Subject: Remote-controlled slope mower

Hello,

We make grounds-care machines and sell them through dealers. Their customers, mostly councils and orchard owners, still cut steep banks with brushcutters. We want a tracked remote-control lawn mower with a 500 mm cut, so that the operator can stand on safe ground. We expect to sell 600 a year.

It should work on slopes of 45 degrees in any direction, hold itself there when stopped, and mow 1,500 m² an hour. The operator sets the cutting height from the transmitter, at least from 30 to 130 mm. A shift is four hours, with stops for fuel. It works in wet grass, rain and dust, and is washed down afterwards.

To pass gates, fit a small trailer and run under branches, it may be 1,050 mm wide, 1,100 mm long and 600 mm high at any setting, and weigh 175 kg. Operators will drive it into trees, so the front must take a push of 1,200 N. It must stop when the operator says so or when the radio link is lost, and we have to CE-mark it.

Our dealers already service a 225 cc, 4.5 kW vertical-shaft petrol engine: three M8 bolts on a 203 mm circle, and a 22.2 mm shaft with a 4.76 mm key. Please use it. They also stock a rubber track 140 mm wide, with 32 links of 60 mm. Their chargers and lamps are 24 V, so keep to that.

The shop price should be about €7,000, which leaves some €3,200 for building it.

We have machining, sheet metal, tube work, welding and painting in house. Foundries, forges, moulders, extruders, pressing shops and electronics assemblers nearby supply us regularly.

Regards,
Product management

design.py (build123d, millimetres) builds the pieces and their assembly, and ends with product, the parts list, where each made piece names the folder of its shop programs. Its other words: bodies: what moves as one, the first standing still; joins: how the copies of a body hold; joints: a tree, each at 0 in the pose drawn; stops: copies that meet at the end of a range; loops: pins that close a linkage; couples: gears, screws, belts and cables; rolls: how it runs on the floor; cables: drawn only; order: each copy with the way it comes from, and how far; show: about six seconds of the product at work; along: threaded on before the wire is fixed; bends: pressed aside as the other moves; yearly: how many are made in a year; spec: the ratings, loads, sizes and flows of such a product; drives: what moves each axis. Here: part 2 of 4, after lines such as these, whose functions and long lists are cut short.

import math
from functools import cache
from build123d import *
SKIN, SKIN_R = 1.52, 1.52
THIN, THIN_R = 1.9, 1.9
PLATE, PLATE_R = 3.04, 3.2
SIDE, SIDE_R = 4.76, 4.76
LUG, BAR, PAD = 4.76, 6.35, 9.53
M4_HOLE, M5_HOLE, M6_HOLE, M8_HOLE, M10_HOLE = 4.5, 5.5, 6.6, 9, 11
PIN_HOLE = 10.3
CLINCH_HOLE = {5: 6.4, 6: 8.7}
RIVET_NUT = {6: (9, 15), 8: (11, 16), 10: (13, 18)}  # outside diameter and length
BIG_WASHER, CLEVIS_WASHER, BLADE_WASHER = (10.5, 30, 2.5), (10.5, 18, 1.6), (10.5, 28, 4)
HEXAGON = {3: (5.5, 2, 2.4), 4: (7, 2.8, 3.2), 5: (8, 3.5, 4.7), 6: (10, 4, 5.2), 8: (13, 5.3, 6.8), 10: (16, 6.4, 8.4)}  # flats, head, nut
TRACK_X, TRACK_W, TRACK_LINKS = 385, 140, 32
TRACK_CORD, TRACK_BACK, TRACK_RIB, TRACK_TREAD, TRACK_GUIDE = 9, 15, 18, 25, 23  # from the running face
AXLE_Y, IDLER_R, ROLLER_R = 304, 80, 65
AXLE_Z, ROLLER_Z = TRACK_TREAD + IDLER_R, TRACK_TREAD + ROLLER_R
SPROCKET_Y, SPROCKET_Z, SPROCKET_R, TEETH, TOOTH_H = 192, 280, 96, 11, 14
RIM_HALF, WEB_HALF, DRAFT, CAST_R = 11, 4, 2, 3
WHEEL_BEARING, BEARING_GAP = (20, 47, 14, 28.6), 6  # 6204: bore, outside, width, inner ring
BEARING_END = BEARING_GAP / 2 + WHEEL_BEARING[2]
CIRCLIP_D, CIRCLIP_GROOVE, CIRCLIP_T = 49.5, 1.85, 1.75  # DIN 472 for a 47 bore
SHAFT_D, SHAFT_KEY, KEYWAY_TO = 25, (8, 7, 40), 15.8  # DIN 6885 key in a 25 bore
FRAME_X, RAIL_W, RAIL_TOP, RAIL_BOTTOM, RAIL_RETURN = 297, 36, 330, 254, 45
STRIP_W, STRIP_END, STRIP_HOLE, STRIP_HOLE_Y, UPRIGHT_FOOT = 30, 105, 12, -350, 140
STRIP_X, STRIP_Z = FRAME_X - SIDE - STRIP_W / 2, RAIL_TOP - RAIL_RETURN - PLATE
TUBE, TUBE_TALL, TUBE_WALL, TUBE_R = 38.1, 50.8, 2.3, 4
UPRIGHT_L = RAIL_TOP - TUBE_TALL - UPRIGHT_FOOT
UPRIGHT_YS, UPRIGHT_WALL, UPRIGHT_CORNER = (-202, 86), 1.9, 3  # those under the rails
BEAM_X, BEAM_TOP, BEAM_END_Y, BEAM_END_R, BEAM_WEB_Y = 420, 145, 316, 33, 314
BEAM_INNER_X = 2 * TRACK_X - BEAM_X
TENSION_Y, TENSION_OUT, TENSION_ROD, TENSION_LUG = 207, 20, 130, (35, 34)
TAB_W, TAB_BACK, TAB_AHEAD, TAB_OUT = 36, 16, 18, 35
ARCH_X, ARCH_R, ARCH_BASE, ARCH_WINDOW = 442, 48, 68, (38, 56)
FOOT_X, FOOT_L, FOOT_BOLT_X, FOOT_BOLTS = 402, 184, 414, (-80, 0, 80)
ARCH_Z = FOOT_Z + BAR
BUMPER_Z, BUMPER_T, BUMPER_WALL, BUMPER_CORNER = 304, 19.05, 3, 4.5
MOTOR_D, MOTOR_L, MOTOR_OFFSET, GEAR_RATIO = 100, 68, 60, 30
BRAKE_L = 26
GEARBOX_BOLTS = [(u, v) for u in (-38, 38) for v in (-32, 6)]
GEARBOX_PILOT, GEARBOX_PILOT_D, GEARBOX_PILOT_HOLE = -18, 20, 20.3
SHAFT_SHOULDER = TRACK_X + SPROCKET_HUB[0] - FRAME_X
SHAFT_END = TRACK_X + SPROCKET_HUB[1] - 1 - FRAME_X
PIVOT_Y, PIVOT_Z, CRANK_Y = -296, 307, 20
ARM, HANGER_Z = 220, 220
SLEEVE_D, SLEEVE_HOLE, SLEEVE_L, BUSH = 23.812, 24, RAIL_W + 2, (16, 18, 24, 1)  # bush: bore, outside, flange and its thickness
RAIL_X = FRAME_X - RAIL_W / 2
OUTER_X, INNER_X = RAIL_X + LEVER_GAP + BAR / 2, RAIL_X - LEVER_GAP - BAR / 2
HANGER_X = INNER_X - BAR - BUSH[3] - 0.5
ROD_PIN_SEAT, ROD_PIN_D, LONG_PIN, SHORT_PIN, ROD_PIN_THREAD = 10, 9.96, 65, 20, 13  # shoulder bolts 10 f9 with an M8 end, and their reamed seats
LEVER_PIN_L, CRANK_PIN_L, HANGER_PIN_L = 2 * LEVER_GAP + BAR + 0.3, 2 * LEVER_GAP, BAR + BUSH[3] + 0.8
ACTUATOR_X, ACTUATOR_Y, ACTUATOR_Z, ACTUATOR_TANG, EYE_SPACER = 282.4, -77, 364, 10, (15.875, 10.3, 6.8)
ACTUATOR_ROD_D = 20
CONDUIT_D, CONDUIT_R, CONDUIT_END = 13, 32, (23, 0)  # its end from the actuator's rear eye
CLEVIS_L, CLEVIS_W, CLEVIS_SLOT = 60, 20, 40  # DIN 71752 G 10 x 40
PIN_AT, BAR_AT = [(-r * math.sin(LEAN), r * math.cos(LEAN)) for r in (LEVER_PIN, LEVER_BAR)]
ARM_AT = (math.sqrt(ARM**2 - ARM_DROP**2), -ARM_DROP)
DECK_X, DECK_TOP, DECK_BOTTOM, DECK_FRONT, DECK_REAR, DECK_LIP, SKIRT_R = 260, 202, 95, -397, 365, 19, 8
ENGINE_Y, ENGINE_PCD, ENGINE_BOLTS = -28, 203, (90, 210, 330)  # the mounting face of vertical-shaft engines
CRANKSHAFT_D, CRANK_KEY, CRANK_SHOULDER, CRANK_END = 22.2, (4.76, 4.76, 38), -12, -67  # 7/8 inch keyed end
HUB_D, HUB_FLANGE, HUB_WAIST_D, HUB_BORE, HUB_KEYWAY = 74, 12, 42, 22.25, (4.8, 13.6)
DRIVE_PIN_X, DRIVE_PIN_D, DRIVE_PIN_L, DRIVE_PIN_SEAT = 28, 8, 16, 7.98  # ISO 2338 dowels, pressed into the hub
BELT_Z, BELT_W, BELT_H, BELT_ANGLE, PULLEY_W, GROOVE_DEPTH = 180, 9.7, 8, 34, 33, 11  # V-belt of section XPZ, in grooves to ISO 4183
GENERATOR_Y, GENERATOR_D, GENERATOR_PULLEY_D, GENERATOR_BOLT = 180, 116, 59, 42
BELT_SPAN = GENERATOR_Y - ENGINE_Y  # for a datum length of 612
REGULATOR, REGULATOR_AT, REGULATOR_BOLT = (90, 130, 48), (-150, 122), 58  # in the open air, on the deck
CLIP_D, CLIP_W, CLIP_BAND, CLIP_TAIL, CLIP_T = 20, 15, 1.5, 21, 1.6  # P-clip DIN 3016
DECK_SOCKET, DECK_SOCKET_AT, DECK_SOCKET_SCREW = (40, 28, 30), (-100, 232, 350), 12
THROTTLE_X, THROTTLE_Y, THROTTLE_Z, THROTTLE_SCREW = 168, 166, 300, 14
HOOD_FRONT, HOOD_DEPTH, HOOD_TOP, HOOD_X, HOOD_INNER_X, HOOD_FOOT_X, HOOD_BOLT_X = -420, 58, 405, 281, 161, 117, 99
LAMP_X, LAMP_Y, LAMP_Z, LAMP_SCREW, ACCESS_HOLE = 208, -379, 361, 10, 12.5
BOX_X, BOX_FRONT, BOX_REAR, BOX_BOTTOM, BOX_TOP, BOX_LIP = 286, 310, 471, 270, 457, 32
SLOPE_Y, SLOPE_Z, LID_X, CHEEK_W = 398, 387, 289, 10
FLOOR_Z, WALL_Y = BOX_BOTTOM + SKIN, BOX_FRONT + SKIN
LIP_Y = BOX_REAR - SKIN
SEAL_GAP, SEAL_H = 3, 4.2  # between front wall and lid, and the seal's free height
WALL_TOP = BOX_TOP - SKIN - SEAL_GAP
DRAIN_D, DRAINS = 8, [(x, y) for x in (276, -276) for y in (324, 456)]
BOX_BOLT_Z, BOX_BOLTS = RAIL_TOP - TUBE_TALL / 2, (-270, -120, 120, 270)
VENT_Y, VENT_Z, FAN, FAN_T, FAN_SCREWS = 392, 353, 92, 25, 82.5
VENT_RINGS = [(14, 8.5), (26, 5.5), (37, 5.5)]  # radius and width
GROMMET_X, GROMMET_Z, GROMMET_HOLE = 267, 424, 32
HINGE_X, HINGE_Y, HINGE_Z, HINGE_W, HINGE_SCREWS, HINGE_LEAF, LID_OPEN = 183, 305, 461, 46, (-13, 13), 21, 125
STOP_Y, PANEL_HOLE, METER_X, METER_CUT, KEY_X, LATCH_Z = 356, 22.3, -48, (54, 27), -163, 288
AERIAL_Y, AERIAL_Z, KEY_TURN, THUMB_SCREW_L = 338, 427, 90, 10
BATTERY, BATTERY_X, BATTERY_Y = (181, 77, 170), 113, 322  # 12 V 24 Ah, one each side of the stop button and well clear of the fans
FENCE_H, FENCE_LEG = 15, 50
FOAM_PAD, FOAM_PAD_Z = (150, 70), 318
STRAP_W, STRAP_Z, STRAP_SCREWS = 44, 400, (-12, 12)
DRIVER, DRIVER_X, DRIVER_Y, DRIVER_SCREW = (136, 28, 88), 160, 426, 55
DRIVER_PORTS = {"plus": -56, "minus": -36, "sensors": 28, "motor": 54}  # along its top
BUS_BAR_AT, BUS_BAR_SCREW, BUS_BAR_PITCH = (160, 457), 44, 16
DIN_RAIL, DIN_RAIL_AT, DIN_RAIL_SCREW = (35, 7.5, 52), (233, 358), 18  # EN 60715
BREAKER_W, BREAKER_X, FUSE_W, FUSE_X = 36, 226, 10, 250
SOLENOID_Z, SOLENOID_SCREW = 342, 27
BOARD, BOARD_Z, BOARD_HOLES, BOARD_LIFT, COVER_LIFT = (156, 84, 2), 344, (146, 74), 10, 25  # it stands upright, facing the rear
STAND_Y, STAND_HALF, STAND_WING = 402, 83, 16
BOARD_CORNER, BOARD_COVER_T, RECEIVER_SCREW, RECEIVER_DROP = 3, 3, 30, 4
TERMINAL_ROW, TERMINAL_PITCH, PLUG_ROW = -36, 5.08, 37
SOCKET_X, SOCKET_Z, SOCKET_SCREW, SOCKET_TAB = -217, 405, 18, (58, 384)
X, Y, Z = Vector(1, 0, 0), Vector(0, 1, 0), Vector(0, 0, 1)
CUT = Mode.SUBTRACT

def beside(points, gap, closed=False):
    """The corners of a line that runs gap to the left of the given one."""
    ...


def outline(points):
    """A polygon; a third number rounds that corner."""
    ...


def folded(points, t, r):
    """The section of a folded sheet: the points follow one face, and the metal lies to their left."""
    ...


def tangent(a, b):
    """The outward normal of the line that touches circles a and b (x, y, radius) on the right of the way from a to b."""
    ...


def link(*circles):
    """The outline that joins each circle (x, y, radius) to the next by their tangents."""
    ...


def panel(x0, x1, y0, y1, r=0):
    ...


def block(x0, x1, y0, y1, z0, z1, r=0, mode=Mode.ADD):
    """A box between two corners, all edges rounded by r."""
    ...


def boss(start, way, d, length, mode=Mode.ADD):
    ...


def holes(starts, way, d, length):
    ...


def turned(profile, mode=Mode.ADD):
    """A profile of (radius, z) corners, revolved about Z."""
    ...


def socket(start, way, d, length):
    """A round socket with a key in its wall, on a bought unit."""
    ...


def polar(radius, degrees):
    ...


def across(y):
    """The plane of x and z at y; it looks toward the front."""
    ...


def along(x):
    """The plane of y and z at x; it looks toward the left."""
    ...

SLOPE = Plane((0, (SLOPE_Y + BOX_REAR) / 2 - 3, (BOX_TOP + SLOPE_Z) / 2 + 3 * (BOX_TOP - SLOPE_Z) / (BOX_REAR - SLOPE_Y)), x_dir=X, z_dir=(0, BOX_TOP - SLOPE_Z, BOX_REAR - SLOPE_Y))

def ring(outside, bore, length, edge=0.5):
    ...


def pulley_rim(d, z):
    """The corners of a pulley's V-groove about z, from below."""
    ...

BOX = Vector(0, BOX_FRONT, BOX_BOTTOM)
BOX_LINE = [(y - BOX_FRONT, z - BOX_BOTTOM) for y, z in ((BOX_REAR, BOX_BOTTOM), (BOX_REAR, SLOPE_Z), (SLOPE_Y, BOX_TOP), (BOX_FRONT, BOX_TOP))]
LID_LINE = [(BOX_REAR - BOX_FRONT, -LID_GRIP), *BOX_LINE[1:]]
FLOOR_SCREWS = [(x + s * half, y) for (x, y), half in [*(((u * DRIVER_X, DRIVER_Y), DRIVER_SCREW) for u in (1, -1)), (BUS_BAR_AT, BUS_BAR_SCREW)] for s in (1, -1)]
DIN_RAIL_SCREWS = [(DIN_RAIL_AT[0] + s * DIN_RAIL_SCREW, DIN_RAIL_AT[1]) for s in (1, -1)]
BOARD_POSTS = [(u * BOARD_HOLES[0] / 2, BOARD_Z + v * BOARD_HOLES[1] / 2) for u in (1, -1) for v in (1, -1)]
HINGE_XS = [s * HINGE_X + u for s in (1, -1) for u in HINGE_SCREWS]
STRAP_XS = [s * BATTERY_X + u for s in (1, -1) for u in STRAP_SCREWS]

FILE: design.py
SOLENOID_XS = [s * SOLENOID_SCREW for s in (1, -1)]


def make_box_tray():
    """Front wall, floor and rear lip."""
    wall = lambda xs, z, d: holes([Vector(x, BOX_FRONT, z) - BOX for x in xs], Y, d, SKIN)
    floor = lambda places, d: holes([Vector(x, y, BOX_BOTTOM) - BOX for x, y in places], Z, d, SKIN)
    lip = LIP_Y - BOX_FRONT
    with BuildPart() as tray:
        extrude(Plane.YZ * folded([(0, WALL_TOP - BOX_BOTTOM), (0, 0), (lip, 0), (lip, BOX_LIP)], SKIN, SKIN_R), BOX_X, both=True)
        wall((GROMMET_X, -GROMMET_X), GROMMET_Z, GROMMET_HOLE)
        wall(BOX_BOLTS, BOX_BOLT_Z, M8_HOLE)
        wall(HINGE_XS, HINGE_Z - HINGE_LEAF, CLINCH_HOLE[5])
        wall(SOLENOID_XS, SOLENOID_Z, M5_HOLE)
        with BuildSketch(across(0)), Locations([(x, STRAP_Z - BOX_BOTTOM) for x in STRAP_XS]):  # the straps are set down on their batteries
            SlotCenterToCenter(4, M5_HOLE, rotation=90)
        extrude(amount=-SKIN, mode=CUT)
        floor(FLOOR_SCREWS + DIN_RAIL_SCREWS, M4_HOLE)
        floor(DRAINS, DRAIN_D)
        holes([Vector(0, LIP_Y, LATCH_Z) - BOX], -Y, CLINCH_HOLE[6], SKIN)
    return tray.part


def end_wall(aerial):
    """A wall with the fan's vent: three rings of slots between three spokes."""
    rear, knee, corner, front = beside(BOX_LINE, SKIN)
    with BuildPart() as wall:
        with BuildSketch():
            add(outline([(0, 0, SKIN + SKIN_R), (*rear, SKIN + SKIN_R), (*knee, 6), (*corner, 6), front]))
            with Locations((VENT_Y - BOX_FRONT, VENT_Z - BOX_BOTTOM)):
                for r, slot in VENT_RINGS:
                    gap = math.degrees((slot + 4) / r)
                    for spoke in (90, 210, 330):
                        SlotArc(Edge.make_circle(r, start_angle=spoke + gap / 2, end_angle=spoke + 120 - gap / 2), slot, mode=CUT)
                with GridLocations(FAN_SCREWS, FAN_SCREWS, 2, 2):
                    Circle(M5_HOLE / 2, mode=CUT)
            if aerial:
                with Locations((AERIAL_Y - BOX_FRONT, AERIAL_Z - BOX_BOTTOM)):
                    Circle(PIN_HOLE / 2, mode=CUT)
        extrude(amount=SKIN / 2, both=True)
    return wall.part


def make_left_end_wall():
    return end_wall(aerial=False)


def make_right_end_wall():
    return end_wall(aerial=True)


def make_lid():
    with BuildPart() as lid:
        extrude(Plane.YZ * folded(LID_LINE, SKIN, SKIN_R), LID_X, both=True)
        holes([Vector(0, STOP_Y, BOX_TOP) - BOX], -Z, PANEL_HOLE, SKIN)
        holes([Vector(x, HINGE_Y + HINGE_LEAF, BOX_TOP) - BOX for x in HINGE_XS], -Z, M5_HOLE, SKIN)
        holes([Vector(0, BOX_REAR, LATCH_Z) - BOX], -Y, M6_HOLE, SKIN)
        with BuildSketch(Plane(SLOPE.origin - BOX, X, SLOPE.z_dir)):
            with Locations((METER_X, 0)):
                Rectangle(*METER_CUT)
            with Locations((KEY_X, 0)):
                Circle(PANEL_HOLE / 2)
        extrude(amount=-SKIN, mode=CUT)
    return lid.part


def make_lid_cheek():
    """The strip that laps the end wall and sheds rain."""
    rear, knee, corner, front = LID_LINE
    with BuildPart() as cheek:
        extrude(outline([rear, (*knee, SKIN + SKIN_R), (*corner, SKIN + SKIN_R), front, *beside(LID_LINE, CHEEK_W)[::-1]]), SKIN / 2, both=True)
    return cheek.part


def make_battery_fence():
    """Only its back is welded to the floor, so that its legs spring to the battery's length; y = 0 is the battery's front"""
    half, back = BATTERY[0] / 2 + 0.2 + THIN, BATTERY[1] + THIN
    with BuildPart() as fence:
        extrude(folded([(half, back - FENCE_LEG), (half, back), (-half, back), (-half, back - FENCE_LEG)], THIN, THIN_R), FENCE_H)
    return fence.part


def make_battery_strap():
    """It is screwed to the front wall, at y = 0, and hooks over the battery, whose top is z = 0"""
    back, screw = BATTERY_Y + BATTERY[1] - WALL_Y + THIN, STRAP_Z - FLOOR_Z - BATTERY[2]
    with BuildPart() as strap:
        extrude(Plane.YZ * folded([(back, -24), (back, THIN), (0, THIN), (0, screw - 10)], THIN, THIN_R), STRAP_W / 2, both=True)
        holes([(u, 0, screw) for u in STRAP_SCREWS], Y, CLINCH_HOLE[5], THIN)
    return strap.part


def make_board_stand():
    """A channel that is welded upright on the floor, at z = 0"""
    with BuildPart() as stand:
        extrude(folded([(-STAND_HALF, STAND_WING), (-STAND_HALF, 0), (STAND_HALF, 0), (STAND_HALF, STAND_WING)], SKIN, SKIN_R), BOARD_Z + BOARD[1] / 2 + 2 - FLOOR_Z)
        holes([(x, 0, z - FLOOR_Z) for x, z in BOARD_POSTS], Y, 4.2, SKIN)
    return stand.part


def board_plate(t):
    with BuildPart() as plate:
        with BuildSketch():
            RectangleRounded(*BOARD[:2], BOARD_CORNER)
            with GridLocations(*BOARD_HOLES, 2, 2):
                Circle(1.6, mode=CUT)
        extrude(amount=t)
    return plate.part


def make_relay_board():
    return board_plate(BOARD[2])


def make_board_cover():
    """It carries the receiver, and is cut back over the plugs and the fuse"""
    with BuildPart() as cover:
        add(board_plate(BOARD_COVER_T))
        for y in (TERMINAL_ROW, PLUG_ROW + 6):
            extrude(Pos(0, y) * panel(-66, 66, -16, 16, 4), BOARD_COVER_T, mode=CUT)
        holes([(s * RECEIVER_SCREW, RECEIVER_DROP, 0) for s in (1, -1)], Z, 3.4, BOARD_COVER_T)
    return cover.part


# Bought units

TRACK_WHEELS = [(-AXLE_Y, AXLE_Z, IDLER_R), (AXLE_Y, AXLE_Z, IDLER_R), (SPROCKET_Y, SPROCKET_Z, SPROCKET_R)]


def track_runs():
    """The track's straights and arcs: start, outward normal, length along the cords, and for an arc its wheel."""
    runs = []
    for k, a in enumerate(TRACK_WHEELS):
        b, c = TRACK_WHEELS[(k + 1) % 3], TRACK_WHEELS[(k + 2) % 3]
        normal, after = [Vector(0, *tuple(n)[:2]) for n in (tangent(a, b), tangent(b, c))]
        start, end = [Vector(0, *w[:2]) + normal * w[2] for w in (a, b)]
        runs += [(start, normal, (end - start).length, None), (end, normal, math.radians(normal.get_angle(after)) * (b[2] + TRACK_CORD), b)]
    return runs


def on_track(distance):
    """The plane of the running face so far along the cords; z points out of the loop, y the way it runs forward."""
    distance %= sum(run[2] for run in track_runs())
    for start, normal, length, hub in track_runs():
        if distance <= length:
            break
        distance -= length
    if hub:
        normal = normal.rotate(Axis.X, math.degrees(distance / (hub[2] + TRACK_CORD)))
    return Plane(Vector(0, *hub[:2]) + normal * hub[2] if hub else start + X.cross(normal) * distance, x_dir=-X, z_dir=normal)


TRACK_PITCH = sum(run[2] for run in track_runs()) / TRACK_LINKS
TRACK_PHASE = (AXLE_Y + TRACK_PITCH / 2) % TRACK_PITCH
TREAD = [(14, -13), (22, -13), (30, -6), (50, -6), (57, -12), (65, -12), (65, 3), (56, 6), (49, 10), (47, 20), (37, 20), (35, 10), (28, 6), (14, 4)]


def make_track():
    """A belt with staggered tread blocks outside, two rows of guide lugs inside, and pockets for the teeth between them."""
    half = [(34, 0), (TRACK_W / 2, TRACK_CORD), (TRACK_W / 2, TRACK_BACK), (10, TRACK_BACK), (8, TRACK_RIB)]
    section = Plane.XZ * outline(half + [(-x, n) for x, n in half[::-1]])
    level = lambda sketch, n: Pos(Z=n) * sketch.wire()
    tread = Solid.make_loft([level(outline(beside(TREAD, -4.5, closed=True)), TRACK_BACK - 4), level(outline(TREAD), TRACK_TREAD)], ruled=True)
    guide = Solid.make_loft([level(panel(RIM_HALF + 1.5, 35, -18, 18), 3), level(panel(RIM_HALF + 5, 27, -9, 9), -TRACK_GUIDE)], ruled=True)
    pocket = Solid.make_loft([level(panel(-9, 9, -17, 17), -3), level(panel(-8, 8, -10, 10), TOOTH_H + 1.5)], ruled=True)
    links = [on_track(TRACK_PHASE + k * TRACK_PITCH) for k in range(TRACK_LINKS)]
    between = [on_track(TRACK_PHASE + (k + 0.5) * TRACK_PITCH) for k in range(TRACK_LINKS)]
    with BuildPart() as track:
        for start, normal, length, hub in track_runs():
            face = (Plane(start, x_dir=-X, z_dir=normal) * section).face()
            add(Solid.revolve(face, math.degrees(length / (hub[2] + TRACK_CORD)), Axis((0, *hub[:2]), X)) if hub else Solid.extrude(face, X.cross(normal) * length))
        add([p * pocket for p in links], mode=CUT)
        blocks = [p * tread for p in links] + [p * tread.mirror(Plane.YZ) for p in between]
        blocks = [b.split(Plane.XY) if b.bounding_box().min.Z < -0.01 else b for b in blocks]  # pressed flat by the floor
        add(blocks + [p * g for g in (guide, guide.mirror(Plane.YZ)) for p in between], clean=False)
    return track.part


def tooth_angle():
    """Degrees from +y toward +z at which a sprocket tooth stands in a pocket."""
    pockets = [on_track(TRACK_PHASE + k * TRACK_PITCH) for k in range(TRACK_LINKS)]
    normal = max(pockets, key=lambda p: p.z_dir.dot(Vector(0, 1, 3))).z_dir
    return math.degrees(math.atan2(normal.Z, normal.Y))


# The gear motor: z is the output's axis, z = 0 the mounting face, and the motor lies above, toward +y


def make_gearbox_housing():
    with BuildPart() as housing:
        extrude(link((0, 0, 62), (0, MOTOR_OFFSET, MOTOR_D / 2)), 10)
        extrude(link((0, 0, 59), (0, MOTOR_OFFSET - 2, 32)), 42)
        fillet(housing.edges().group_by(Axis.Z)[-1], 6)
        turned([(0, 40), (30, 40), (26, SHAFT_SHOULDER - 4), (0, SHAFT_SHOULDER - 4)])
        for a in range(0, 360, 60):
            extrude(Rot(Z=a) * (Plane.XZ * outline([(24, 41), (52, 41), (52, 43), (24, SHAFT_SHOULDER - 5)])), 2, both=True)
        extrude(Pos(Z=23) * link((0, 0, 53), (0, MOTOR_OFFSET, 14)), 14, mode=CUT)
        boss((0, GEARBOX_PILOT, 0), -Z, GEARBOX_PILOT_D, 4)
        holes([(0, 0, 8)], Z, 32.1, SHAFT_SHOULDER)
        holes([(0, MOTOR_OFFSET, 0)], Z, 15.1, 24)
        holes([(u, v, 0) for u, v in GEARBOX_BOLTS], Z, 8, 20)
    return housing.part


def make_gearbox_output():
    """The output shaft with its last wheel, whose teeth aren't drawn"""
    r, (w, h, length) = SHAFT_D / 2, SHAFT_KEY
    with BuildPart() as output:
        turned([(0, 8.2), (16, 8.2), (16, 23.2), (50, 23.2), (50, 36.8), (16, 36.8), (16, SHAFT_SHOULDER), (r, SHAFT_SHOULDER), (r, SHAFT_END - 1), (r - 1, SHAFT_END), (0, SHAFT_END)])
        with BuildSketch(Plane((r - 4, 0, SHAFT_SHOULDER + 3 + length / 2), x_dir=Z, z_dir=X)):
            SlotOverall(length, w)
        extrude(amount=h, mode=CUT)
        holes([(0, 0, SHAFT_END)], -Z, 10, 26)
    return output.part


def make_motor_stator():
    r = MOTOR_D / 2
    with BuildPart() as stator:
        turned([(7.55, 0), (r, 0), (r, -MOTOR_L), (7.55, -MOTOR_L), (7.55, 6 - MOTOR_L), (28, 6 - MOTOR_L), (28, -6), (7.55, -6)])
        socket((0, r - 2, -24), Y, 18, 12)
    return stator.part


def make_motor_rotor():
    """With its pinion"""
    with BuildPart() as rotor:
        turned([(0, 36), (9, 36), (9, 24), (7.5, 24), (7.5, -6.2), (27.5, -6.2), (27.5, 6.2 - MOTOR_L), (7.5, 6.2 - MOTOR_L), (7.5, -MOTOR_L - 19), (0, -MOTOR_L - 19)])
    return rotor.part


def make_motor_brake():
    """The end cap, with the Hall sensors and a flat spring-applied brake, 84 across and 17 thick. Its two screws draw the brake off, for towing."""
    r = MOTOR_D / 2
    with BuildPart() as cap:
        turned([(7.55, 0), (r, 0), (r, 6 - BRAKE_L, 3), (20, 3 - BRAKE_L), (17, -BRAKE_L, 2), (0, -BRAKE_L), (0, -20), (7.55, -20)])
        for s in (1, -1):
            extrude(Pos(s * 32, 0, 6 - BRAKE_L) * hexagon(8), -5.5)
        socket((0, r - 2, -8), Y, 12, 10)
    return cap.part


# The lift actuator: its rear eye is at the origin, about X, and it pushes toward -y


def make_actuator_drive():
    """Gear case with the rear eye, and the motor above the tube."""
    with BuildPart() as drive:
        extrude(across(-15) * link((0, 0, 18), (0, 38, 19.5)), 24)
        fillet(drive.edges().group_by(Axis.Y)[-1], 4)
        extrude(across(-39) * panel(-17, 17, -17, 17, 5), 18)
        revolve(Pos(Z=38) * outline([(0, -39), (19, -39), (19, -136, 2), (10, -138), (8, -146, 2), (0, -146)]), Axis((0, 0, 38), Y))
        extrude(Plane.YZ * link((0, 0, 10), (-14, 0, 10)), ACTUATOR_TANG / 2, both=True)
        holes([(-10, 0, 0)], X, 10.1, 20)
        for s in (1, -1):
            boss((0, -136, 38 + s * 14), -Y, 5, 3)
            extrude(along(s * 17) * panel(-54, -41, -9, 9, 2), -s * 4, mode=CUT)
            boss((s * 11, -15, 20), Y, 6, 2)
        revolve(Pos(Z=38) * panel(18.2, 19.1, -45, -44), Axis((0, 0, 38), Y), mode=CUT)
        boss((0, -15, 38), Y, CONDUIT_D + 2, 4)
    return drive.part


def make_actuator_conduit():
    """The corrugated elbow over the actuator's lead, which ends in a socket."""
    (y, z), r = CONDUIT_END, CONDUIT_D / 2
    with BuildPart() as conduit:
        with BuildLine(Plane.YZ) as way:
            FilletPolyline((-11, 38), (y, 38), (y, z + 4), radius=CONDUIT_R)
        path = way.wire()
        sweep(Plane(path @ 0, z_dir=path % 0) * Face(Wire.make_circle(r - 1.3)), path)
        add([Solid.make_cylinder(r, 1.8, Plane(path @ (k / 16), z_dir=path % (k / 16))) for k in range(1, 15)])
        socket((0, y, z + 5), -Z, CONDUIT_D, 9)
    return conduit.part


def make_actuator_tube():
    with BuildPart() as tube:
        with BuildSketch(across(-57)):
            RectangleRounded(28, 31, 5)
            with GridLocations(29, 14, 2, 2):
                Circle(1.6, mode=CUT)
        extrude(amount=86)
        extrude(across(-143) * panel(-15, 15, -16.5, 16.5, 5), 8)
        boss((0, -151, 0), -Y, 26, 5)
        boss((0, -156, 0), -Y, 23, 2)  # wiper
        for u, v in ((1, 1), (1, -1), (-1, 1), (-1, -1)):
            boss((u * 11, -151, v * 12.5), -Y, 4.5, 2)
        holes([(0, -60, 0)], -Y, ACTUATOR_ROD_D + 0.1, 100)
    return tube.part


def make_actuator_rod():
    """A rod with a hollow end, whose eye is at the origin."""
    with BuildPart() as rod:
        r = ACTUATOR_ROD_D / 2
        revolve(outline([(0, 12), (r - 2.5, 12), (r - 2.5, -11), (r - 1, -11), (r, -10), (r, 130), (0, 130)]), Axis.Y)
        holes([(-10, 0, 0)], X, 10.1, 20)
    return rod.part


def make_clevis():
    """Its pin lies along Z, and its M10 thread toward +x."""
    w = CLEVIS_W / 2
    with BuildPart() as clevis:
        extrude(outline([(-12, -w, 9), (CLEVIS_SLOT + 6, -w), (CLEVIS_SLOT + 6, w), (-12, w, 9)]), w, both=True)
        boss((CLEVIS_SLOT, 0, 0), X, 18, CLEVIS_L - CLEVIS_SLOT)
        block(-13, CLEVIS_SLOT, -w, w, -5, 5, mode=CUT)
        holes([(0, 0, -w)], Z, 10.1, CLEVIS_W)
        holes([(CLEVIS_SLOT, 0, 0)], X, 10, CLEVIS_L)
    return clevis.part


# The engine: z is the crankshaft's axis, z = 0 the mounting face, and the cylinder looks toward -y

CYLINDER_X, CYLINDER_Z, HEAD_Y, COWL_Z = 30, 108, -205, 170


def make_crankcase():
    with BuildPart() as case:
        turned([(0, -2.5), (30, -2.5), (30, 0), (84, 0), (96, 34), (100, 34), (100, 46), (88, 46), (88, 150), (80, COWL_Z), (0, COWL_Z)])
        for a in ENGINE_BOLTS:
            boss((*polar(ENGINE_PCD / 2, a), 0), Z, 24, 34)
            extrude(Rot(Z=a) * panel(70, ENGINE_PCD / 2, -8, 8), 34)
        for a in range(0, 360, 60):
            boss((*polar(96, a), 14), Z, 14, 40)
        boss((CYLINDER_X, -60, CYLINDER_Z), -Y, 80, -60 - HEAD_Y)
        with BuildSketch(*[across(y) for y in range(-92, -180, -8)]), Locations((CYLINDER_X, CYLINDER_Z)):
            RectangleRounded(106, 106, 16)
        extrude(amount=2.5)
        extrude(across(-180) * Pos(CYLINDER_X, CYLINDER_Z) * panel(-47, 47, -50, 50, 14), -180 - HEAD_Y)
        boss((-58, -186, 96), X, 30, 50)  # exhaust port
        boss((70, -186, 110), X, 34, 26)  # carburettor
        boss((-33, -214, 88), Z, 17, 62)  # spark plug and its cap
        boss((-33, -214, 122), Vector(1, 2, 0), 16, 36)
        boss((-100, 52, 40), Z, 56, 96)  # starter motor
        boss((-128, 74, 78), Z, 34, 50)  # its solenoid
        boss((-128, 74, 92), Y, 8, 26)
        block(78, 112, -70, -30, 84, 118, 3)  # throttle servo
        boss(OIL_CAP.origin, -OIL_CAP.z_dir, 24, 150)
        holes([(*polar(ENGINE_PCD / 2, a), 0) for a in ENGINE_BOLTS], Z, 8, 22)
        holes([(0, 0, -3)], Z, 30.1, 163)
        holes([(0, 0, 56)], Z, 120, 84)
    return case.part


def make_crankshaft():
    """With its webs and the keyed end"""
    r, (w, h, length) = CRANKSHAFT_D / 2, CRANK_KEY
    with BuildPart() as shaft:
        turned([(0, CRANK_END), (r - 1, CRANK_END), (r, CRANK_END + 1), (r, CRANK_SHOULDER), (15, CRANK_SHOULDER), (15, 56.2), (54, 56.2), (54, 82), (15, 82),
                (15, 114), (54, 114), (54, 139.8), (15, 139.8), (15, 158), (0, 158)])
        with BuildSketch(Plane((r - 2.6, 0, CRANK_END + 8 + length / 2), x_dir=Z, z_dir=X)):
            SlotOverall(length, w)
        extrude(amount=h, mode=CUT)
        holes([(0, 0, CRANK_END)], Z, 10, 28)
    return shaft.part


def make_rocker_cover():
    at = lambda y: across(y) * Pos(CYLINDER_X, CYLINDER_Z)
    with BuildPart() as cover:
        extrude(at(HEAD_Y) * panel(-48, 48, -52, 52, 12), 4)
        loft([at(HEAD_Y - 4) * panel(-39, 39, -48, 48, 20), at(HEAD_Y - 28) * panel(-33, 33, -42, 42, 16)])
        fillet(cover.edges().group_by(Axis.Y)[0], 7)
        extrude(at(HEAD_Y - 28) * panel(-11, 11, -26, 26, 4), 1.5)
        with BuildSketch(across(HEAD_Y - 4)), Locations((CYLINDER_X, CYLINDER_Z)), GridLocations(80, 88, 2, 2):
            RegularPolygon(5, 6)
        extrude(amount=6)
    return cover.part


def make_muffler():
    """In its slotted guard. The outlet blows forward and down, over the deck and clear of track and rail."""
    outlet = Plane((-100, -240, 72), z_dir=(0, *polar(1, 205)))
    with BuildPart() as muffler:
        block(-142, -58, -250, -128, 56, 152, 9)
        for x in range(-128, -70, 14):
            block(x - 3.5, x + 3.5, -251, -247, 88, 132, mode=CUT)
        for y in range(-234, -140, 14):
            block(-130, -70, y - 3.5, y + 3.5, 149, 153, mode=CUT)
        for x in (-124, -100, -76):
            block(x - 3, x + 3, -242, -136, 147, 155, 2)
        extrude(Pos(Z=137) * panel(-144, -56, -252, -126, 11), 3)
        boss(outlet.origin, outlet.z_dir, 22, 24)
        holes([outlet.origin], outlet.z_dir, 18, 24)
    return muffler.part


def make_air_cleaner():
    with BuildPart() as cleaner:
        block(96, 170, -250, -128, 60, 167, 8)
        block(94, 172, -226, -222, 58, 169, mode=CUT)
        block(97.5, 168.5, -228, -220, 62, 165.5, 3)
        block(126, 140, -254, -248, 96, 110, 1)
        block(104, 152, -134, 40, 126, 162, 10)
    return cleaner.part


def cowl_ring(z, droop, nose, tail, half):
    """A line round the cowl: broad over the fan, drawn in toward the nose, where it droops."""
    plan = [(0, 0), (0.4, 0.018), (0.66, 0.085), (0.84, 0.25), (0.955, 0.48), (1, 0.7), (0.96, 0.91), (0.62, 0.992), (0, 1)]
    points = [Vector(half * u, nose + (tail - nose) * v, z - droop * max(1 - 1.8 * v, 0) ** 2) for u, v in plan + [(-u, v) for u, v in plan[-2:0:-1]]]
    return Wire(Edge.make_spline(points, periodic=True, parameters=list(range(len(points) + 1))))


DOME_FOOT, DOME_TOP = 232, 284
COWL = [(COWL_Z, 0, -188, 100, 114), (197, 6, -207, 102, 127), (203, 8, -207, 102, 122), (238, 26, -222, 102, 128), (246, 27, -228, 104, 135), (251, 27, -225, 103, 134),
        (254, 24, -211, 97, 123), (256, 20, -208, 95, 121), (258, 14, -183, 85, 113), (DOME_FOOT, 0, -187, 89, 117)]  # height, droop, nose, tail, half width
DOME = [(DOME_FOOT, 0, -181, 83, 111), (256, 12, -179, 80, 110), (272, 8, -153, 64, 98), (281, 3, -122, 46, 76), (DOME_TOP, 0, -98, 34, 50)]
GRILLE = [(-166, -146, -128, 196), (-145, -152, -104, 210), (-100, -154, -85, 228), (-45, -140, -78, 238), (0, -131, -78, 240), (46, -116, -82, 232)]  # y, from and to across the flank, floor
GRILLE_PITCH, GRILLE_LEAN = 10.5, 40
SPINE_Z, SPINE_RISE = 250, 2
SPINE = [(17, -190), (17, -150), (23, -100, 150), (45, -45, 150), (66, 56, 8), (120, 56), (120, 90)]
OIL_CAP = Plane((-142, 3, 172), x_dir=Y, z_dir=(-0.45, 0, 1))
FUEL_CAP = Vector(102, 128, 244)


def grille_cells():
    """Their floors, on the left flank of the dome and mirrored on the right."""
    cells = []
    for row in range(int((GRILLE[-1][0] - GRILLE[0][0]) / (0.866 * GRILLE_PITCH)) + 1):
        y = GRILLE[0][0] + row * 0.866 * GRILLE_PITCH
        a, b = next((a, b) for a, b in zip(GRILLE, GRILLE[1:]) if y <= b[0])
        low, high, floor = [a[k] + (b[k] - a[k]) * (y - a[0]) / (b[0] - a[0]) for k in (1, 2, 3)]
        cells += [Rot(Y=s * GRILLE_LEAN) * Pos(s * u, y, floor) for k in range(-16, 0) if low <= (u := (k + row % 2 / 2) * GRILLE_PITCH) <= high for s in (1, -1)]
    return cells


def make_cowl():
    """The fan cowl, which hides the flywheel and its brake, and the recoil starter's handle."""
    with BuildPart() as cowl:
        add(Solid.make_loft([cowl_ring(*ring) for ring in COWL], ruled=True))
        add([Solid.make_box(6, 29, 18, Plane((x - 3, -222, 182))) for x in range(-36, 37, 12)], mode=CUT)
        for s in (1, -1):
            extrude(along(s * 92) * outline([(56, COWL_Z + 2), (100, COWL_Z + 2, 6), (104, 214, 4), (92, DOME_FOOT - 1, 3), (68, DOME_FOOT - 1, 8), (60, 200)]), s * 32)
        add(Pos(-70, 104, 262) * Rot(0, 22, 0) * Rot(-18, 0, 0) * Solid.make_loft([Pos(Z=z) * panel(-7, 7, -w, w, 5).wire() for z, w in ((-26, 7), (0, 11), (26, 7))], True))
        add(Pos(-60, 111, 284) * Rot(Y=-12) * Solid.make_loft([(along(x) * panel(-w, w, -5, 5, 4)).wire() for x, w in ((-22, 6), (0, 9), (14, 6))], True))
    return cowl.part


def dome():
    return Solid.make_loft([cowl_ring(*ring) for ring in DOME])


def spine_plan():
    return Pos(Z=SPINE_Z) * outline(SPINE + [(-p[0], *p[1:]) for p in SPINE[::-1]])


def make_grille():
    """The dome over the recoil starter, with a field of honeycomb on each flank."""
    with BuildPart() as grille:
        add(dome())
        extrude(spine_plan(), 50, mode=CUT)
        add([at * Solid.make_cylinder(GRILLE_PITCH / 2 - 0.8, 40) for at in grille_cells()], mode=CUT, clean=False)  # round cells
    return grille.part

def make_spine():
    """The raised cover between the fields, with a row of vents and two plates."""
    with BuildPart() as spine:
        add(Pos(Z=SPINE_RISE) * dome())
        extrude(spine_plan(), 50, mode=Mode.INTERSECT)
        boss((0, -12, 276), Z, 80, 11)
        boss((0, -154, 258), Vector(0, -0.85, 1), 24, 7.5)
        add([Solid.make_box(16, w, 30, Plane((-8, y - w / 2, z))) for y, w, z in ((-132, 14, 262), (-116, 7, 268), (-104, 7, 271), (-92, 7, 274), (-80, 7, 276))], mode=CUT)
        with BuildSketch(Plane.XY.offset(272)), Locations((0, -12)):
            for start, span in ((40, 42), (98, 42), (238, 22), (280, 22)):
                for r in (47, 56):
                    SlotArc(Edge.make_circle(r, start_angle=start, end_angle=start + span), 5)
        extrude(amount=16, mode=CUT)
    return spine.part


def make_fuel_tank():
    """About 1 litre, behind the cowl, with its cap."""
    with BuildPart() as tank:
        block(-100, 132, 106, 160, 140, 222, 14)
        extrude(Pos(Z=198) * panel(-102, 134, 105, 162, 15), 4)  # the seam of its halves
        block(-40, 40, 88, 112, 142, 150)
        boss(FUEL_CAP, -Z, 32, 40)
        with BuildSketch(Plane(FUEL_CAP)):
            Circle(26)
            with PolarLocations(28, 8):
                Circle(5, mode=CUT)
        extrude(amount=15)
        boss(FUEL_CAP, Z, 42, 19)
    return tank.part


def make_oil_cap():
    with BuildPart() as cap:
        turned([(0, 0), (22, 0), (22, 12, 2), (17, 16), (0, 16)])
        extrude(Plane.XZ * outline([(-19, 10), (19, 10), (13, 28, 5), (-13, 28, 5)]), 4, both=True)
    return cap.part


def make_generator_stator():
    """It stands on z = 0"""
    r = GENERATOR_D / 2
    with BuildPart() as stator:
        turned([(8.55, 0), (r, 0), (r, 22), (r - 4, 24), (r - 4, 66), (r, 68), (r, 84, 5), (26, 90), (24, 100, 2), (0, 100), (0, 88), (8.55, 88), (8.55, 70), (38, 70), (38, 20), (8.55, 20)])
        holes([(*polar(44, a), 78) for a in range(0, 360, 30)], Z, 9, 14)
        holes([(s * GENERATOR_BOLT, 0, 0) for s in (1, -1)], Z, 8, 20)
        socket((0, 0, 99), Z, 19, 8)
    return stator.part


def make_generator_rotor():
    """With its pulley"""
    r, z = GENERATOR_PULLEY_D / 2, BELT_Z - DECK_TOP - PLATE
    with BuildPart() as rotor:
        turned([(0, z - 8), (r, z - 8), *pulley_rim(GENERATOR_PULLEY_D, z), (r, z + 8), (8.5, z + 8), (8.5, 20.2), (37.5, 20.2), (37.5, 69.8), (8.5, 69.8), (8.5, 86), (0, 86)])
    return rotor.part


def make_belt():
    """Along X from the blade's axis"""
    loop = lambda less: link((0, 0, HUB_D / 2 - less), (BELT_SPAN, 0, GENERATOR_PULLEY_D / 2 - less)).wire()
    narrow = BELT_W / 2 - BELT_H * math.tan(math.radians(BELT_ANGLE / 2))
    with BuildPart() as belt:
        extrude(Face(loop(0)), BELT_W / 2, both=True)
        add(Solid.make_loft([Pos(Z=z) * loop(less) for z, less in ((-BELT_W / 2, 0.2), (-narrow, BELT_H), (narrow, BELT_H), (BELT_W / 2, 0.2))], True), mode=CUT)
    return belt.part


def make_throttle_body():
    """Its back lies on z = 0, and the lever turns about Z in a slot."""
    with BuildPart() as body:
        extrude(panel(-22, 22, -20, 10, 6), 18)
        block(-10, 10, -9, 11, 10, 14, mode=CUT)
        extrude(Pos(Z=10) * outline([(0, -10), (26, 20), (-26, 20)]), 4, mode=CUT)
        boss((0, 0, 9), Z, 8, 6)
        holes([(s * THROTTLE_SCREW, 0, 0) for s in (1, -1)], Z, 5, 9.5)
    return body.part


def make_throttle_lever():
    with BuildPart() as part:
        extrude(Pos(Z=10) * link((0, 0, 7), (0, 66, 4)), 4)
        holes([(0, 0, 0)], Z, 8.1, 20)
        revolve(Pos(Z=12) * outline([(0, 56), (6, 56), (8, 66), (22, 70, 4), (22, 80, 6), (0, 85)]), Axis((0, 0, 12), Y))
    return part.part


def make_lamp_housing():
    """A finned work lamp on its foot, which stands on z = 0 and has two M6 holes."""
    z, front = LAMP_Z - RAIL_TOP, HOOD_FRONT + 10 - LAMP_Y
    with BuildPart() as lamp:
        extrude(across(front) * panel(-44, 44, z - 24, z + 26, 6), -22)
        for x in range(-36, 37, 8):
            block(x - 1.5, x + 1.5, front + 20, front + 52, z - 21, z + 23)
        block(-38, 38, front + 20, front + 34, z - 21, z + 23)
        block(-18, 18, -9, 9, 0, z - 14)
        socket((0, front + 32, z), Y, 11, 20)
        holes([(s * LAMP_SCREW, 0, 0) for s in (1, -1)], Z, 6, 13)
    return lamp.part


def make_lamp_lens():
    """Twenty lenses over the diodes."""
    with BuildPart() as lens:
        extrude(panel(-41, 41, -22, 22, 4), 2)
        add([Pos(16 * i, 10.8 * j, 2) * Solid.make_cone(5.2, 2.5, 2.5) for i in range(-2, 3) for j in (-1.5, -0.5, 0.5, 1.5)])
    return lens.part


def make_battery():
    """Its terminals lie in recesses along the front edge"""
    w, d, h = BATTERY
    with BuildPart() as battery:
        block(-w / 2, w / 2, 0, d, 0, h, 2)
        for s in (1, -1):
            block(s * 76 - 16, s * 76 + 16, -1, 26, h - 12, h + 1, mode=CUT)
            boss((s * 76, 14, h - 12), Z, 12, 4)
    return battery.part


def make_foam_pad():
    """As it sits, squeezed by a third"""
    with BuildPart() as pad:
        Box(FOAM_PAD[0], BATTERY_Y - WALL_Y, FOAM_PAD[1], align=(Align.CENTER, Align.MIN, Align.MIN))
    return pad.part


def make_motor_driver():
    """It stands on z = 0, with its fins along the fans' stream, studs and sockets on top, and the pulse input at one end"""
    length, width, height = DRIVER
    with BuildPart() as driver:
        block(-length / 2, length / 2, -width / 2, width / 2, 0, height, 1.5)
        with BuildSketch(Plane.YZ), Locations((0, height / 2 + 2)), GridLocations(width, 7, 2, 10):
            Rectangle(14, 4.5)
        extrude(amount=length / 2, both=True, mode=CUT)
        for pole in ("plus", "minus"):
            boss((DRIVER_PORTS[pole], 0, height), Z, 6, 12)
        for port, d in (("sensors", 12), ("motor", 18)):
            socket((DRIVER_PORTS[port], 0, height), Z, d, 7)
        socket((-length / 2, 0, height / 2), -X, 9, 5)
        holes([(s * DRIVER_SCREW, 0, 0) for s in (1, -1)], Z, 4, 9)
    return driver.part


def make_regulator():
    """A finned casting that stands on z = 0; its two studs and the generator's socket are at the rear"""
    w, length, height = REGULATOR
    with BuildPart() as regulator:
        extrude(panel(-w / 2, w / 2, -length / 2, length / 2, 6), 5)
        extrude(panel(-w / 2, w / 2, -50, 50), height)
        with BuildSketch(across(28)), Locations((0, height)), GridLocations(8, 0, 11, 1):
            Rectangle(5.5, 64)
        extrude(amount=78, mode=CUT)
        for x in (-30, -4):
            boss((x, 40, height), Z, 6, 12)
        socket((28, 39, height), Z, 19, 8)
        holes([(0, s * REGULATOR_BOLT, 0) for s in (1, -1)], Z, M6_HOLE, 5)
    return regulator.part


def make_bus_bar():
    """A brass bar in an insulating foot, with a clamp for each of five leads"""
    with BuildPart() as bar:
        block(-BUS_BAR_SCREW - 6, BUS_BAR_SCREW + 6, -8, 8, 0, 16, 1)
        holes([(k * BUS_BAR_PITCH, 0, 16) for k in range(-2, 3)], -Z, 9, 10)
        holes([(s * BUS_BAR_SCREW, 0, 0) for s in (1, -1)], Z, 4, 9)
    return bar.part


def make_deck_socket():
    """Its back lies on z = 0, and its mouth looks down, toward -y; one corner is cut off as a key"""
    w, t, h = DECK_SOCKET
    with BuildPart() as housing:
        block(-w / 2, w / 2, -h / 2, h / 2, 0, t, 2)
        extrude(across(-h / 2) * plug_nose(0.1), -8, mode=CUT)
        holes([(s * DECK_SOCKET_SCREW, 0, 0) for s in (1, -1)], Z, 5, 10)
    return housing.part


def plug_nose(play):
    w, low, high = DECK_SOCKET[0] / 2 - 3 + play, 3 - play, DECK_SOCKET[1] - 3 + play
    return outline([(-w, low), (w, low), (w, high - 6), (w - 6, high), (-w, high)])


def make_deck_plug():
    """In the socket's place, with its latch"""
    w, t, h = DECK_SOCKET
    with BuildPart() as plug:
        block(-w / 2, w / 2, -1.5 * h, -h / 2, 0, t, 2)
        extrude(across(-h / 2) * plug_nose(0), -8)
        block(-6, 6, -h, 0, t, t + 2)
    return plug.part


def make_din_rail():
    """It runs along Y"""
    w, h, length = DIN_RAIL
    half = [(w / 2, h - 1), (w / 2 - 4, h - 1), (w / 2 - 4, 0)]
    line = [(-x, z) for x, z in half] + half[::-1]
    with BuildPart() as rail:
        extrude(Plane.XZ * outline(line + beside(line, 1)[::-1]), length / 2, both=True)
        holes([(0, s * DIN_RAIL_SCREW, 0) for s in (1, -1)], Z, M4_HOLE, 1)
    return rail.part


def rail_unit(half, width):
    """A case of that half section, with the recess and the two catches that snap on a DIN rail."""
    w, h = DIN_RAIL[0] / 2 + 0.1, DIN_RAIL[1]
    foot = [(9, h + 3), (9, h), (w - 1.2, h), (w - 1.2, 18), (w, 18), (w, h - 1), (w - 0.6, h - 1), (w, 2), (w + 1.2, 2), (w + 1.2, 18), (w + 3, 18), (w + 3, 2), (half[0][0], 2)]
    extrude(Plane.XZ * outline(foot + half + [(-x, z) for x, z in (foot + half)[::-1]]), width / 2, both=True)


def make_breaker():
    """Two poles, with its toggle on top"""
    with BuildPart() as breaker:
        rail_unit([(40, 48), (22, 52), (22, 70)], BREAKER_W)
        block(-12, -4, -16, 16, 68, 80, 1.5)
        holes([(u * 31, v * BREAKER_W / 4, 54) for u in (1, -1) for v in (1, -1)], -Z, 9, 12)
    return breaker.part


def make_fuse_holder():
    """With a blade fuse"""
    with BuildPart() as holder:
        rail_unit([(32, 46), (14, 46), (14, 52)], FUSE_W)
        block(-9.5, 9.5, -2.5, 2.5, 50, 60, 1)
        holes([(u * 24, 0, 46) for u in (1, -1)], -Z, 4, 8)
    return holder.part


def make_solenoid():
    """A can with two studs on top and the coil's socket behind, on a strap that lies against y = 0"""
    with BuildPart() as solenoid:
        extrude(across(0) * panel(-SOLENOID_SCREW - 7, SOLENOID_SCREW + 7, -10, 10, 4), -2)
        boss((0, 18, -24), Z, 35, 42)
        block(-19, 19, 2, 38, 18, 32, 3)
        for s in (1, -1):
            boss((s * 11, 20, 32), Z, 6, 22)
            extrude(Pos(s * 11, 20, 32) * hexagon(10), 5)
        socket((0, 38, 25), Y, 9, 6)
        holes([(s * SOLENOID_SCREW, 0, 0) for s in (1, -1)], Y, M5_HOLE, 2)
    return solenoid.part


def make_receiver():
    with BuildPart() as receiver:
        block(-40, 40, -22, 22, 0, 24, 2)
        block(-14, 14, 14, 23, 3, 11, mode=CUT)
        holes([(s * RECEIVER_SCREW, 0, 0) for s in (1, -1)], Z, 3, 8)
    return receiver.part


def make_fan_frame():
    with BuildPart() as frame:
        with BuildSketch():
            RectangleRounded(FAN, FAN, 5)
            Circle(FAN / 2 - 2, mode=CUT)
            with GridLocations(FAN_SCREWS, FAN_SCREWS, 2, 2):
                Circle(4.3 / 2, mode=CUT)
        extrude(amount=FAN_T)
        with BuildSketch(Plane.XY.offset(22)):
            Circle(16)
            Rectangle(FAN - 2, 4)
            Rectangle(4, FAN - 2)
        extrude(amount=3)
        boss((0, 0, 22), -Z, 8, 15)
    return frame.part


def make_fan_rotor():
    with BuildPart() as rotor:
        boss((0, 0, 2), Z, 32, 19.8)
        add([Rot(Z=360 * k / 7) * Pos(Z=12) * Rot(X=40) * Solid.make_box(29, 21, 1.2, Plane((13, -10.5, -0.6))) for k in range(7)])
        holes([(0, 0, 6.8)], Z, 8.1, 16)
    return rotor.part


def make_stop_switch():
    """A 22 mm emergency stop with its legend disc on z = 0."""
    with BuildPart() as switch:
        turned([(0, -40), (9, -40), (9, -14), (11, -14), (11, 0), (30, 0), (30, 1), (14, 1), (14, 6), (8.05, 6), (8.05, -6), (0, -6)])
    return switch.part


def make_stop_button():
    with BuildPart() as button:
        turned([(0, -2), (8, -2), (8, 10), (14, 10), (17.5, 15), (17.5, 19, 2), (0, 21)])
    return button.part


def make_key_switch():
    with BuildPart() as switch:
        turned([(0, -26), (9, -26), (9, -12), (11, -12), (11, 0), (15, 0), (15, 3), (12, 6), (7.05, 6), (7.05, -8), (0, -8)])
        revolve(Plane.XZ * panel(0, 6.05, -10.1, -8), Axis.Z, 180, mode=CUT)
    return switch.part


def make_switch_key():
    with BuildPart() as key:
        boss((0, 0, -8), Z, 14, 15)
        revolve(Plane.XZ * panel(1, 6, -10, -8), Axis.Z, 180 - KEY_TURN)
        extrude(Plane.YZ * outline([(-5, 7), (5, 7), (12, 14, 3), (12, 29, 6), (-12, 29, 6), (-12, 14, 3)]), 2.5, both=True)
    return key.part


def make_voltmeter():
    """It snaps into the panel, whose face is z = 0."""
    w, h = METER_CUT[0] / 2, METER_CUT[1] / 2
    with BuildPart() as meter:
        extrude(panel(-w - 4, w + 4, -h - 4, h + 4, 2), 3)
        block(-w + 8, w - 8, -h + 8, h - 2, 2.3, 3, mode=CUT)
        for x in (-10, 10):
            boss((x, 1 - h, 3), Z, 6, 1)
        block(-w + 0.1, w - 0.1, -h + 0.1, h - 0.1, -18, 0)
        for s in (1, -1):
            extrude(Plane.XZ * outline([(s * (w - 1), -SKIN), (s * (w + 0.5), -SKIN), (s * (w - 1), -12)]), 5, both=True)
            block(s * (w - 2.2) - 1, s * (w - 2.2) + 1, -h, h, -16, -1, mode=CUT)
    return meter.part


def make_charging_socket():
    """Its flange, with the flap shut, lies on z = 0."""
    with BuildPart() as socket:
        extrude(link((-SOCKET_SCREW, 0, 5.5), (0, 0, 15), (SOCKET_SCREW, 0, 5.5)), 3)
        extrude(panel(-13, 13, -12, 14, 3), 10)
        block(-5, 5, -17, -11, 7, 10)
        boss((0, 0, 0), -Z, 22, 22)
        holes([(s * SOCKET_SCREW, 0, 0) for s in (1, -1)], Z, M4_HOLE, 3)
    return socket.part


def make_aerial():
    with BuildPart() as aerial:
        turned([(0, -10), (5, -10), (5, 0), (9, 0), (9, 12), (8, 14), (8, 58, 2), (4, 58), (4, 62, 1), (0, 62)])
    return aerial.part


def make_grommet(hole, t, lip, leads):
    """Its membrane is pierced for each lead (x, y, diameter)."""
    r = hole / 2
    with BuildPart() as grommet:
        turned([(0, -2), (r + 2, -2, 1), (r + 2, 0), (r, 0), (r, t), (r + lip, t), (r + lip, t + 2, lip / 2), (0, t + 2)])
        for x, y, d in leads:
            holes([(x, y, -2)], Z, d + 0.4, t + 4)
    return grommet.part


def make_lid_seal():
    """Stuck inside the front wall, whose top edge is z = 0, and drawn at its free height"""
    with BuildPart() as seal:
        extrude(Plane.YZ * outline([(0.3, 0), (SKIN, 0), (SKIN, -6), (SKIN + 2, -6), (SKIN + 4, 0), (SKIN + 4, SEAL_H, 2), (0.3, SEAL_H, 2)]), BOX_X, both=True)
    return seal.part


def make_cable_clip():
    """Its tail lies on z = 0, about the bolt"""
    r = CLIP_D / 2 + CLIP_BAND
    with BuildPart() as clip:
        with BuildSketch(Plane.XZ):
            add(panel(-CLIP_TAIL, CLIP_W / 2, 0, CLIP_T))
            with Locations((-CLIP_TAIL, r)):
                Circle(r)
                Circle(CLIP_D / 2, mode=CUT)
        extrude(amount=CLIP_W / 2, both=True)
        holes([(0, 0, 0)], Z, M6_HOLE, CLIP_T)
    return clip.part


def make_hinge_base():
    """The fixed leaf of a friction hinge about X, with the pin and the stop."""
    wall, w = BOX_FRONT - HINGE_Y, HINGE_W / 2
    with BuildPart() as base:
        block(-w, w, wall - 4, wall, -HINGE_LEAF - 8, -8)
        for s in (1, -1):
            extrude(along(s * w) * outline([(-4, 0), (-4, -6), (wall - 4, -14), (wall - 1, -8), (3, -1)]), -s * 10)
            boss((s * w, 0, 0), -s * X, 9, 10)
            extrude(along(s * w) * Rot(Z=LID_OPEN) * outline([(0, 2), (9, 2), (9, 5), (0, 4.4)]), -s * 10)
        boss((-w, 0, 0), X, 4, HINGE_W)
        holes([(u, wall, -HINGE_LEAF) for u in HINGE_SCREWS], -Y, M5_HOLE, 4)
    return base.part


def make_hinge_leaf():
    under, w = BOX_TOP - HINGE_Z, HINGE_W / 2
    with BuildPart() as leaf:
        block(-w, w, 5.5, HINGE_LEAF + 9, under, 2)
        block(-w + 10, w - 10, 0, 6, -3, 2)
        boss((-w + 10, 0, 0), X, 9, HINGE_W - 20)
        holes([(-w, 0, 0)], X, 4.05, HINGE_W)
        for u in HINGE_SCREWS:
            boss((u, HINGE_LEAF, under), -Z, 5, 9)
    return leaf.part


# Standard parts


def hexagon(flats):
    with BuildSketch() as shape:
        RegularPolygon(flats / 2, 6, major_radius=False)
    return shape.sketch


def hex_body(flats, height):
    r, edge = flats / 2, flats * 0.062
    extrude(hexagon(flats), height)
    turned([(0, 0), (r, 0), (r * 1.16, edge), (r * 1.16, height - edge), (r, height), (0, height)], Mode.INTERSECT)


@cache
def make_bolt(d, length):
    with BuildPart() as bolt:
        hex_body(*HEXAGON[d][:2])
        turned([(0, 0), (d / 2, 0), (d / 2, 0.6 - length), (d / 2 - 0.6, -length), (0, -length)])
    return bolt.part


@cache
def make_nut(d, height=None):
    with BuildPart() as nut:
        hex_body(HEXAGON[d][0], height or HEXAGON[d][2])
        holes([(0, 0, 0)], Z, d, 2 * d)
    return nut.part


@cache
def make_lock_nut(d):
    flats, _, high = HEXAGON[d]
    with BuildPart() as nut:
        add(make_nut(d))
        turned([(d / 2, high), (0.47 * flats, high), (0.4 * flats, high + 0.3 * max(d, 6 * (d < 5))), (d / 2, high + 0.3 * max(d, 6 * (d < 5)))])
    return nut.part


@cache
def make_pan_screw(d, length):
    r, high = {3: (2.8, 2.4), 4: (4, 3.1), 4.8: (4.55, 4), 5: (4.75, 3.7), 6: (6, 4.6)}[d]
    with BuildPart() as screw:
        turned([(0, high), (0.6 * r, high), (r, 0.45 * high), (r, 0), (d / 2, 0), (d / 2, 0.12 * d - length), (0.38 * d, -length), (0, -length)])
        for a in (0, 90):
            extrude(Pos(Z=high) * Rot(Z=a) * panel(-r / 2, r / 2, -0.1 * d, 0.1 * d), -high / 2, mode=CUT)
    return screw.part


@cache
def make_washer(bore, outside, t):
    return ring(outside, bore, t, edge=0)


@cache
def make_clinch_nut(d):
    r, high = {5: (4.35, 2), 6: (5.5, 4)}[d]
    with BuildPart() as nut:
        turned([(d / 2, -0.9), (CLINCH_HOLE[d] / 2, -0.9), (CLINCH_HOLE[d] / 2, 0), (r, 0), (r, high), (d / 2, high)])
    return nut.part


@cache
def make_rivet_nut(d):
    """Knurled, with its head flush at z = 0."""
    outside, length = RIVET_NUT[d]
    with BuildPart() as nut:
        turned([(d / 2, 0), (outside / 2, 0), (outside / 2, 1 - length), (outside / 2 - 1, -length), (d / 2, -length)])
    return nut.part


def make_tension_rod():
    with BuildPart() as rod:
        turned([(0, 0), (5, 0), (5, 0.6 - TENSION_ROD), (4.4, -TENSION_ROD), (0, -TENSION_ROD)])
    return rod.part


def make_panel_nut():
    with BuildPart() as nut:
        extrude(hexagon(27), 4)
        holes([(0, 0, 0)], Z, 22, 4)
    return nut.part


def make_thumb_screw():
    with BuildPart() as screw:
        with BuildSketch():
            Circle(8)
            with PolarLocations(8.6, 12):
                Circle(1.4, mode=CUT)
        extrude(amount=8)
        boss((0, 0, 0), -Z, 6, THUMB_SCREW_L)
    return screw.part


def make_board_pillar():
    with BuildPart() as pillar:
        extrude(hexagon(5.5), COVER_LIFT)
        boss((0, 0, 0), -Z, 3, 6)
        holes([(0, 0, COVER_LIFT)], -Z, 3, 8)
    return pillar.part


def make_dowel():
    r = DRIVE_PIN_D / 2
    with BuildPart() as pin:
        turned([(0, 0), (r - 0.8, 0), (r, 0.8), (r, DRIVE_PIN_L - 0.8), (r - 0.8, DRIVE_PIN_L), (0, DRIVE_PIN_L)])
    return pin.part


@cache
def make_shoulder_bolt(length):
    """Its plain shank is the pin; the nut is drawn tight against the shoulder."""
    r, end = ROD_PIN_D / 2, -length - ROD_PIN_THREAD
    with BuildPart() as bolt:
        hex_body(*HEXAGON[10][:2])
        turned([(0, 0), (r, 0), (r, -length), (4, -length), (4, end + 0.6), (3.4, end), (0, end)])
    return bolt.part


def make_key(w, h, length):
    with BuildPart() as key:
        with BuildSketch():
            SlotOverall(length, w)
        extrude(amount=h)
    return key.part


@cache
def make_bush(overall):
    bore, outside, flange, t = BUSH
    length = overall - t
    with BuildPart() as bush:
        turned([(bore / 2, t), (flange / 2, t), (flange / 2, 0), (outside / 2, 0), (outside / 2, 0.5 - length), (outside / 2 - 0.5, -length), (bore / 2, -length)])
    return bush.part


def make_inner_ring(bore, outside, width, race):
    return ring(race, bore, width, edge=0)


def make_outer_ring(bore, outside, width, race):
    """With the balls and seals."""
    return ring(outside, race + 0.1, width, edge=0.3)


def make_circlip():
    with BuildPart() as clip:
        with BuildSketch():
            Circle(CIRCLIP_D / 2)
            with Locations((0.8, 0)):
                Circle(CIRCLIP_D / 2 - 3.6, mode=CUT)
            add(outline([(0, 0), polar(40, -14), polar(40, 14)]), mode=CUT)
        extrude(amount=CIRCLIP_T)
    return clip.part


# Where the copies stand; of each pair the left one comes first

SIDES = (1, -1)


def aim(at, way, x_dir=None):
    """A place whose z axis points that way."""
    return Location(Plane(at, x_dir=x_dir or (Y if abs(way.X) > 0.9 else X), z_dir=way))


def outward(s, x, y, z):
    return aim((s * x, y, z), s * X, s * Y)


def upright(x, y, z):
    return aim((x, y, z), X, Y)


def lifted(places, by):
    return [at * Pos(Z=by) for at in places]


def flipped(places, by=0):
    return [at * Pos(Z=by) * Rot(X=180) for at in places]


def handed(at):
    """A place on the left side, and the same turned round for the right."""
    return [Pos(s * at[0], *at[1:]) * Rot(Z=90 - 90 * s) for s in SIDES]


UPRIGHTS = [Pos(s * (FRAME_X - SIDE - BUMPER_T / 2), y, z) for y, z in ((BOX_FRONT - TUBE / 2, UPRIGHT_FOOT), *((y, STRIP_Z - UPRIGHT_L) for y in UPRIGHT_YS)) for s in SIDES]
IDLERS = [outward(s, TRACK_X, e * AXLE_Y, AXLE_Z) for s in SIDES for e in (-1, 1)]
ROLLERS = [outward(s, TRACK_X, 0, ROLLER_Z) for s in SIDES]
WHEELS = IDLERS + ROLLERS
WHEEL_NAMES = ["left front idler", "left rear idler", "right front idler", "right rear idler", "left roller", "right roller"]
BEARINGS = [at * Pos(Z=z) for at in WHEELS for z in (-BEARING_END, BEARING_GAP / 2)]
FLANGES = [(s * x, s * way * X) for s in SIDES for x, way in ((BEAM_X, 1), (BEAM_INNER_X, -1))]
TABS = [aim((x, e * AXLE_Y, AXLE_Z), way, -e * Y) for x, way in FLANGES for e in (-1, 1)]
TENSION_RODS = [at * Pos(TAB_AHEAD - PLATE, 0, TENSION_OUT) * Rot(Y=-90) for at in TABS]
TENSION_LUGS = [aim((x, e * TENSION_Y, AXLE_Z), -e * Y, way) for x, way in FLANGES for e in (-1, 1)]
TENSION_NUTS = lifted([at * Pos(X=TENSION_OUT) for at in TENSION_LUGS], BAR / 2) + flipped([at * Pos(X=TENSION_OUT) for at in TENSION_LUGS], -BAR / 2)
ROLLER_WASHERS = [aim((x, 0, ROLLER_Z), way) for x, way in FLANGES]
AXLE_BOLTS = lifted(TABS, PLATE) + lifted(ROLLER_WASHERS, BIG_WASHER[2])
GEARBOXES = [outward(s, FRAME_X, SPROCKET_Y, SPROCKET_Z) for s in SIDES]
MOTORS = [at * Pos(Y=MOTOR_OFFSET) * Rot(Z=-45 * s) for at, s in zip(GEARBOXES, SIDES)]  # their sockets look up and back
SHAFTS = [aim((s * FRAME_X, SPROCKET_Y, SPROCKET_Z), s * X, Vector(0, *polar(1, tooth_angle()))) for s in SIDES]
SPROCKETS = lifted(SHAFTS, TRACK_X - FRAME_X)
GEARBOX_WASHERS = flipped([at * Pos(u, v) for at in GEARBOXES for u, v in GEARBOX_BOLTS], -SIDE)
ARCHES = [outward(s, ARCH_X - PLATE, SPROCKET_Y, SPROCKET_Z) for s in SIDES]
ARCH_WASHERS = [Pos(s * FOOT_BOLT_X, SPROCKET_Y + y, ARCH_Z) for s in SIDES for y in FOOT_BOLTS]
PIVOTS = [outward(s, RAIL_X, y, PIVOT_Z) for y in (PIVOT_Y, CRANK_Y) for s in SIDES]
PIVOT_BUSHES = lifted(PIVOTS, SLEEVE_L / 2) + flipped(PIVOTS, -SLEEVE_L / 2)
HANGERS = [outward(s, HANGER_X, y + ARM_AT[0], HANGER_Z) for y in (PIVOT_Y, CRANK_Y) for s in SIDES]
HANGER_PINS = flipped(HANGERS, INNER_X - BAR / 2 - HANGER_X - HANGER_PIN_L)
ROD_PINS = [outward(s, INNER_X, y + PIN_AT[0], PIVOT_Z + PIN_AT[1]) for y in (PIVOT_Y, CRANK_Y) for s in SIDES]
CLEVISES = [aim(at.position, X, way) for at, way in zip(ROD_PINS, (Y, Y, -Y, -Y))]
TIE_RODS = [aim((s * INNER_X, (PIVOT_Y + CRANK_Y) / 2 + PIN_AT[0], PIVOT_Z + PIN_AT[1]), Y) for s in SIDES]
CLEVIS_NUTS = [at * Pos(X=CLEVIS_L) * Rot(Y=90) for at in CLEVISES]
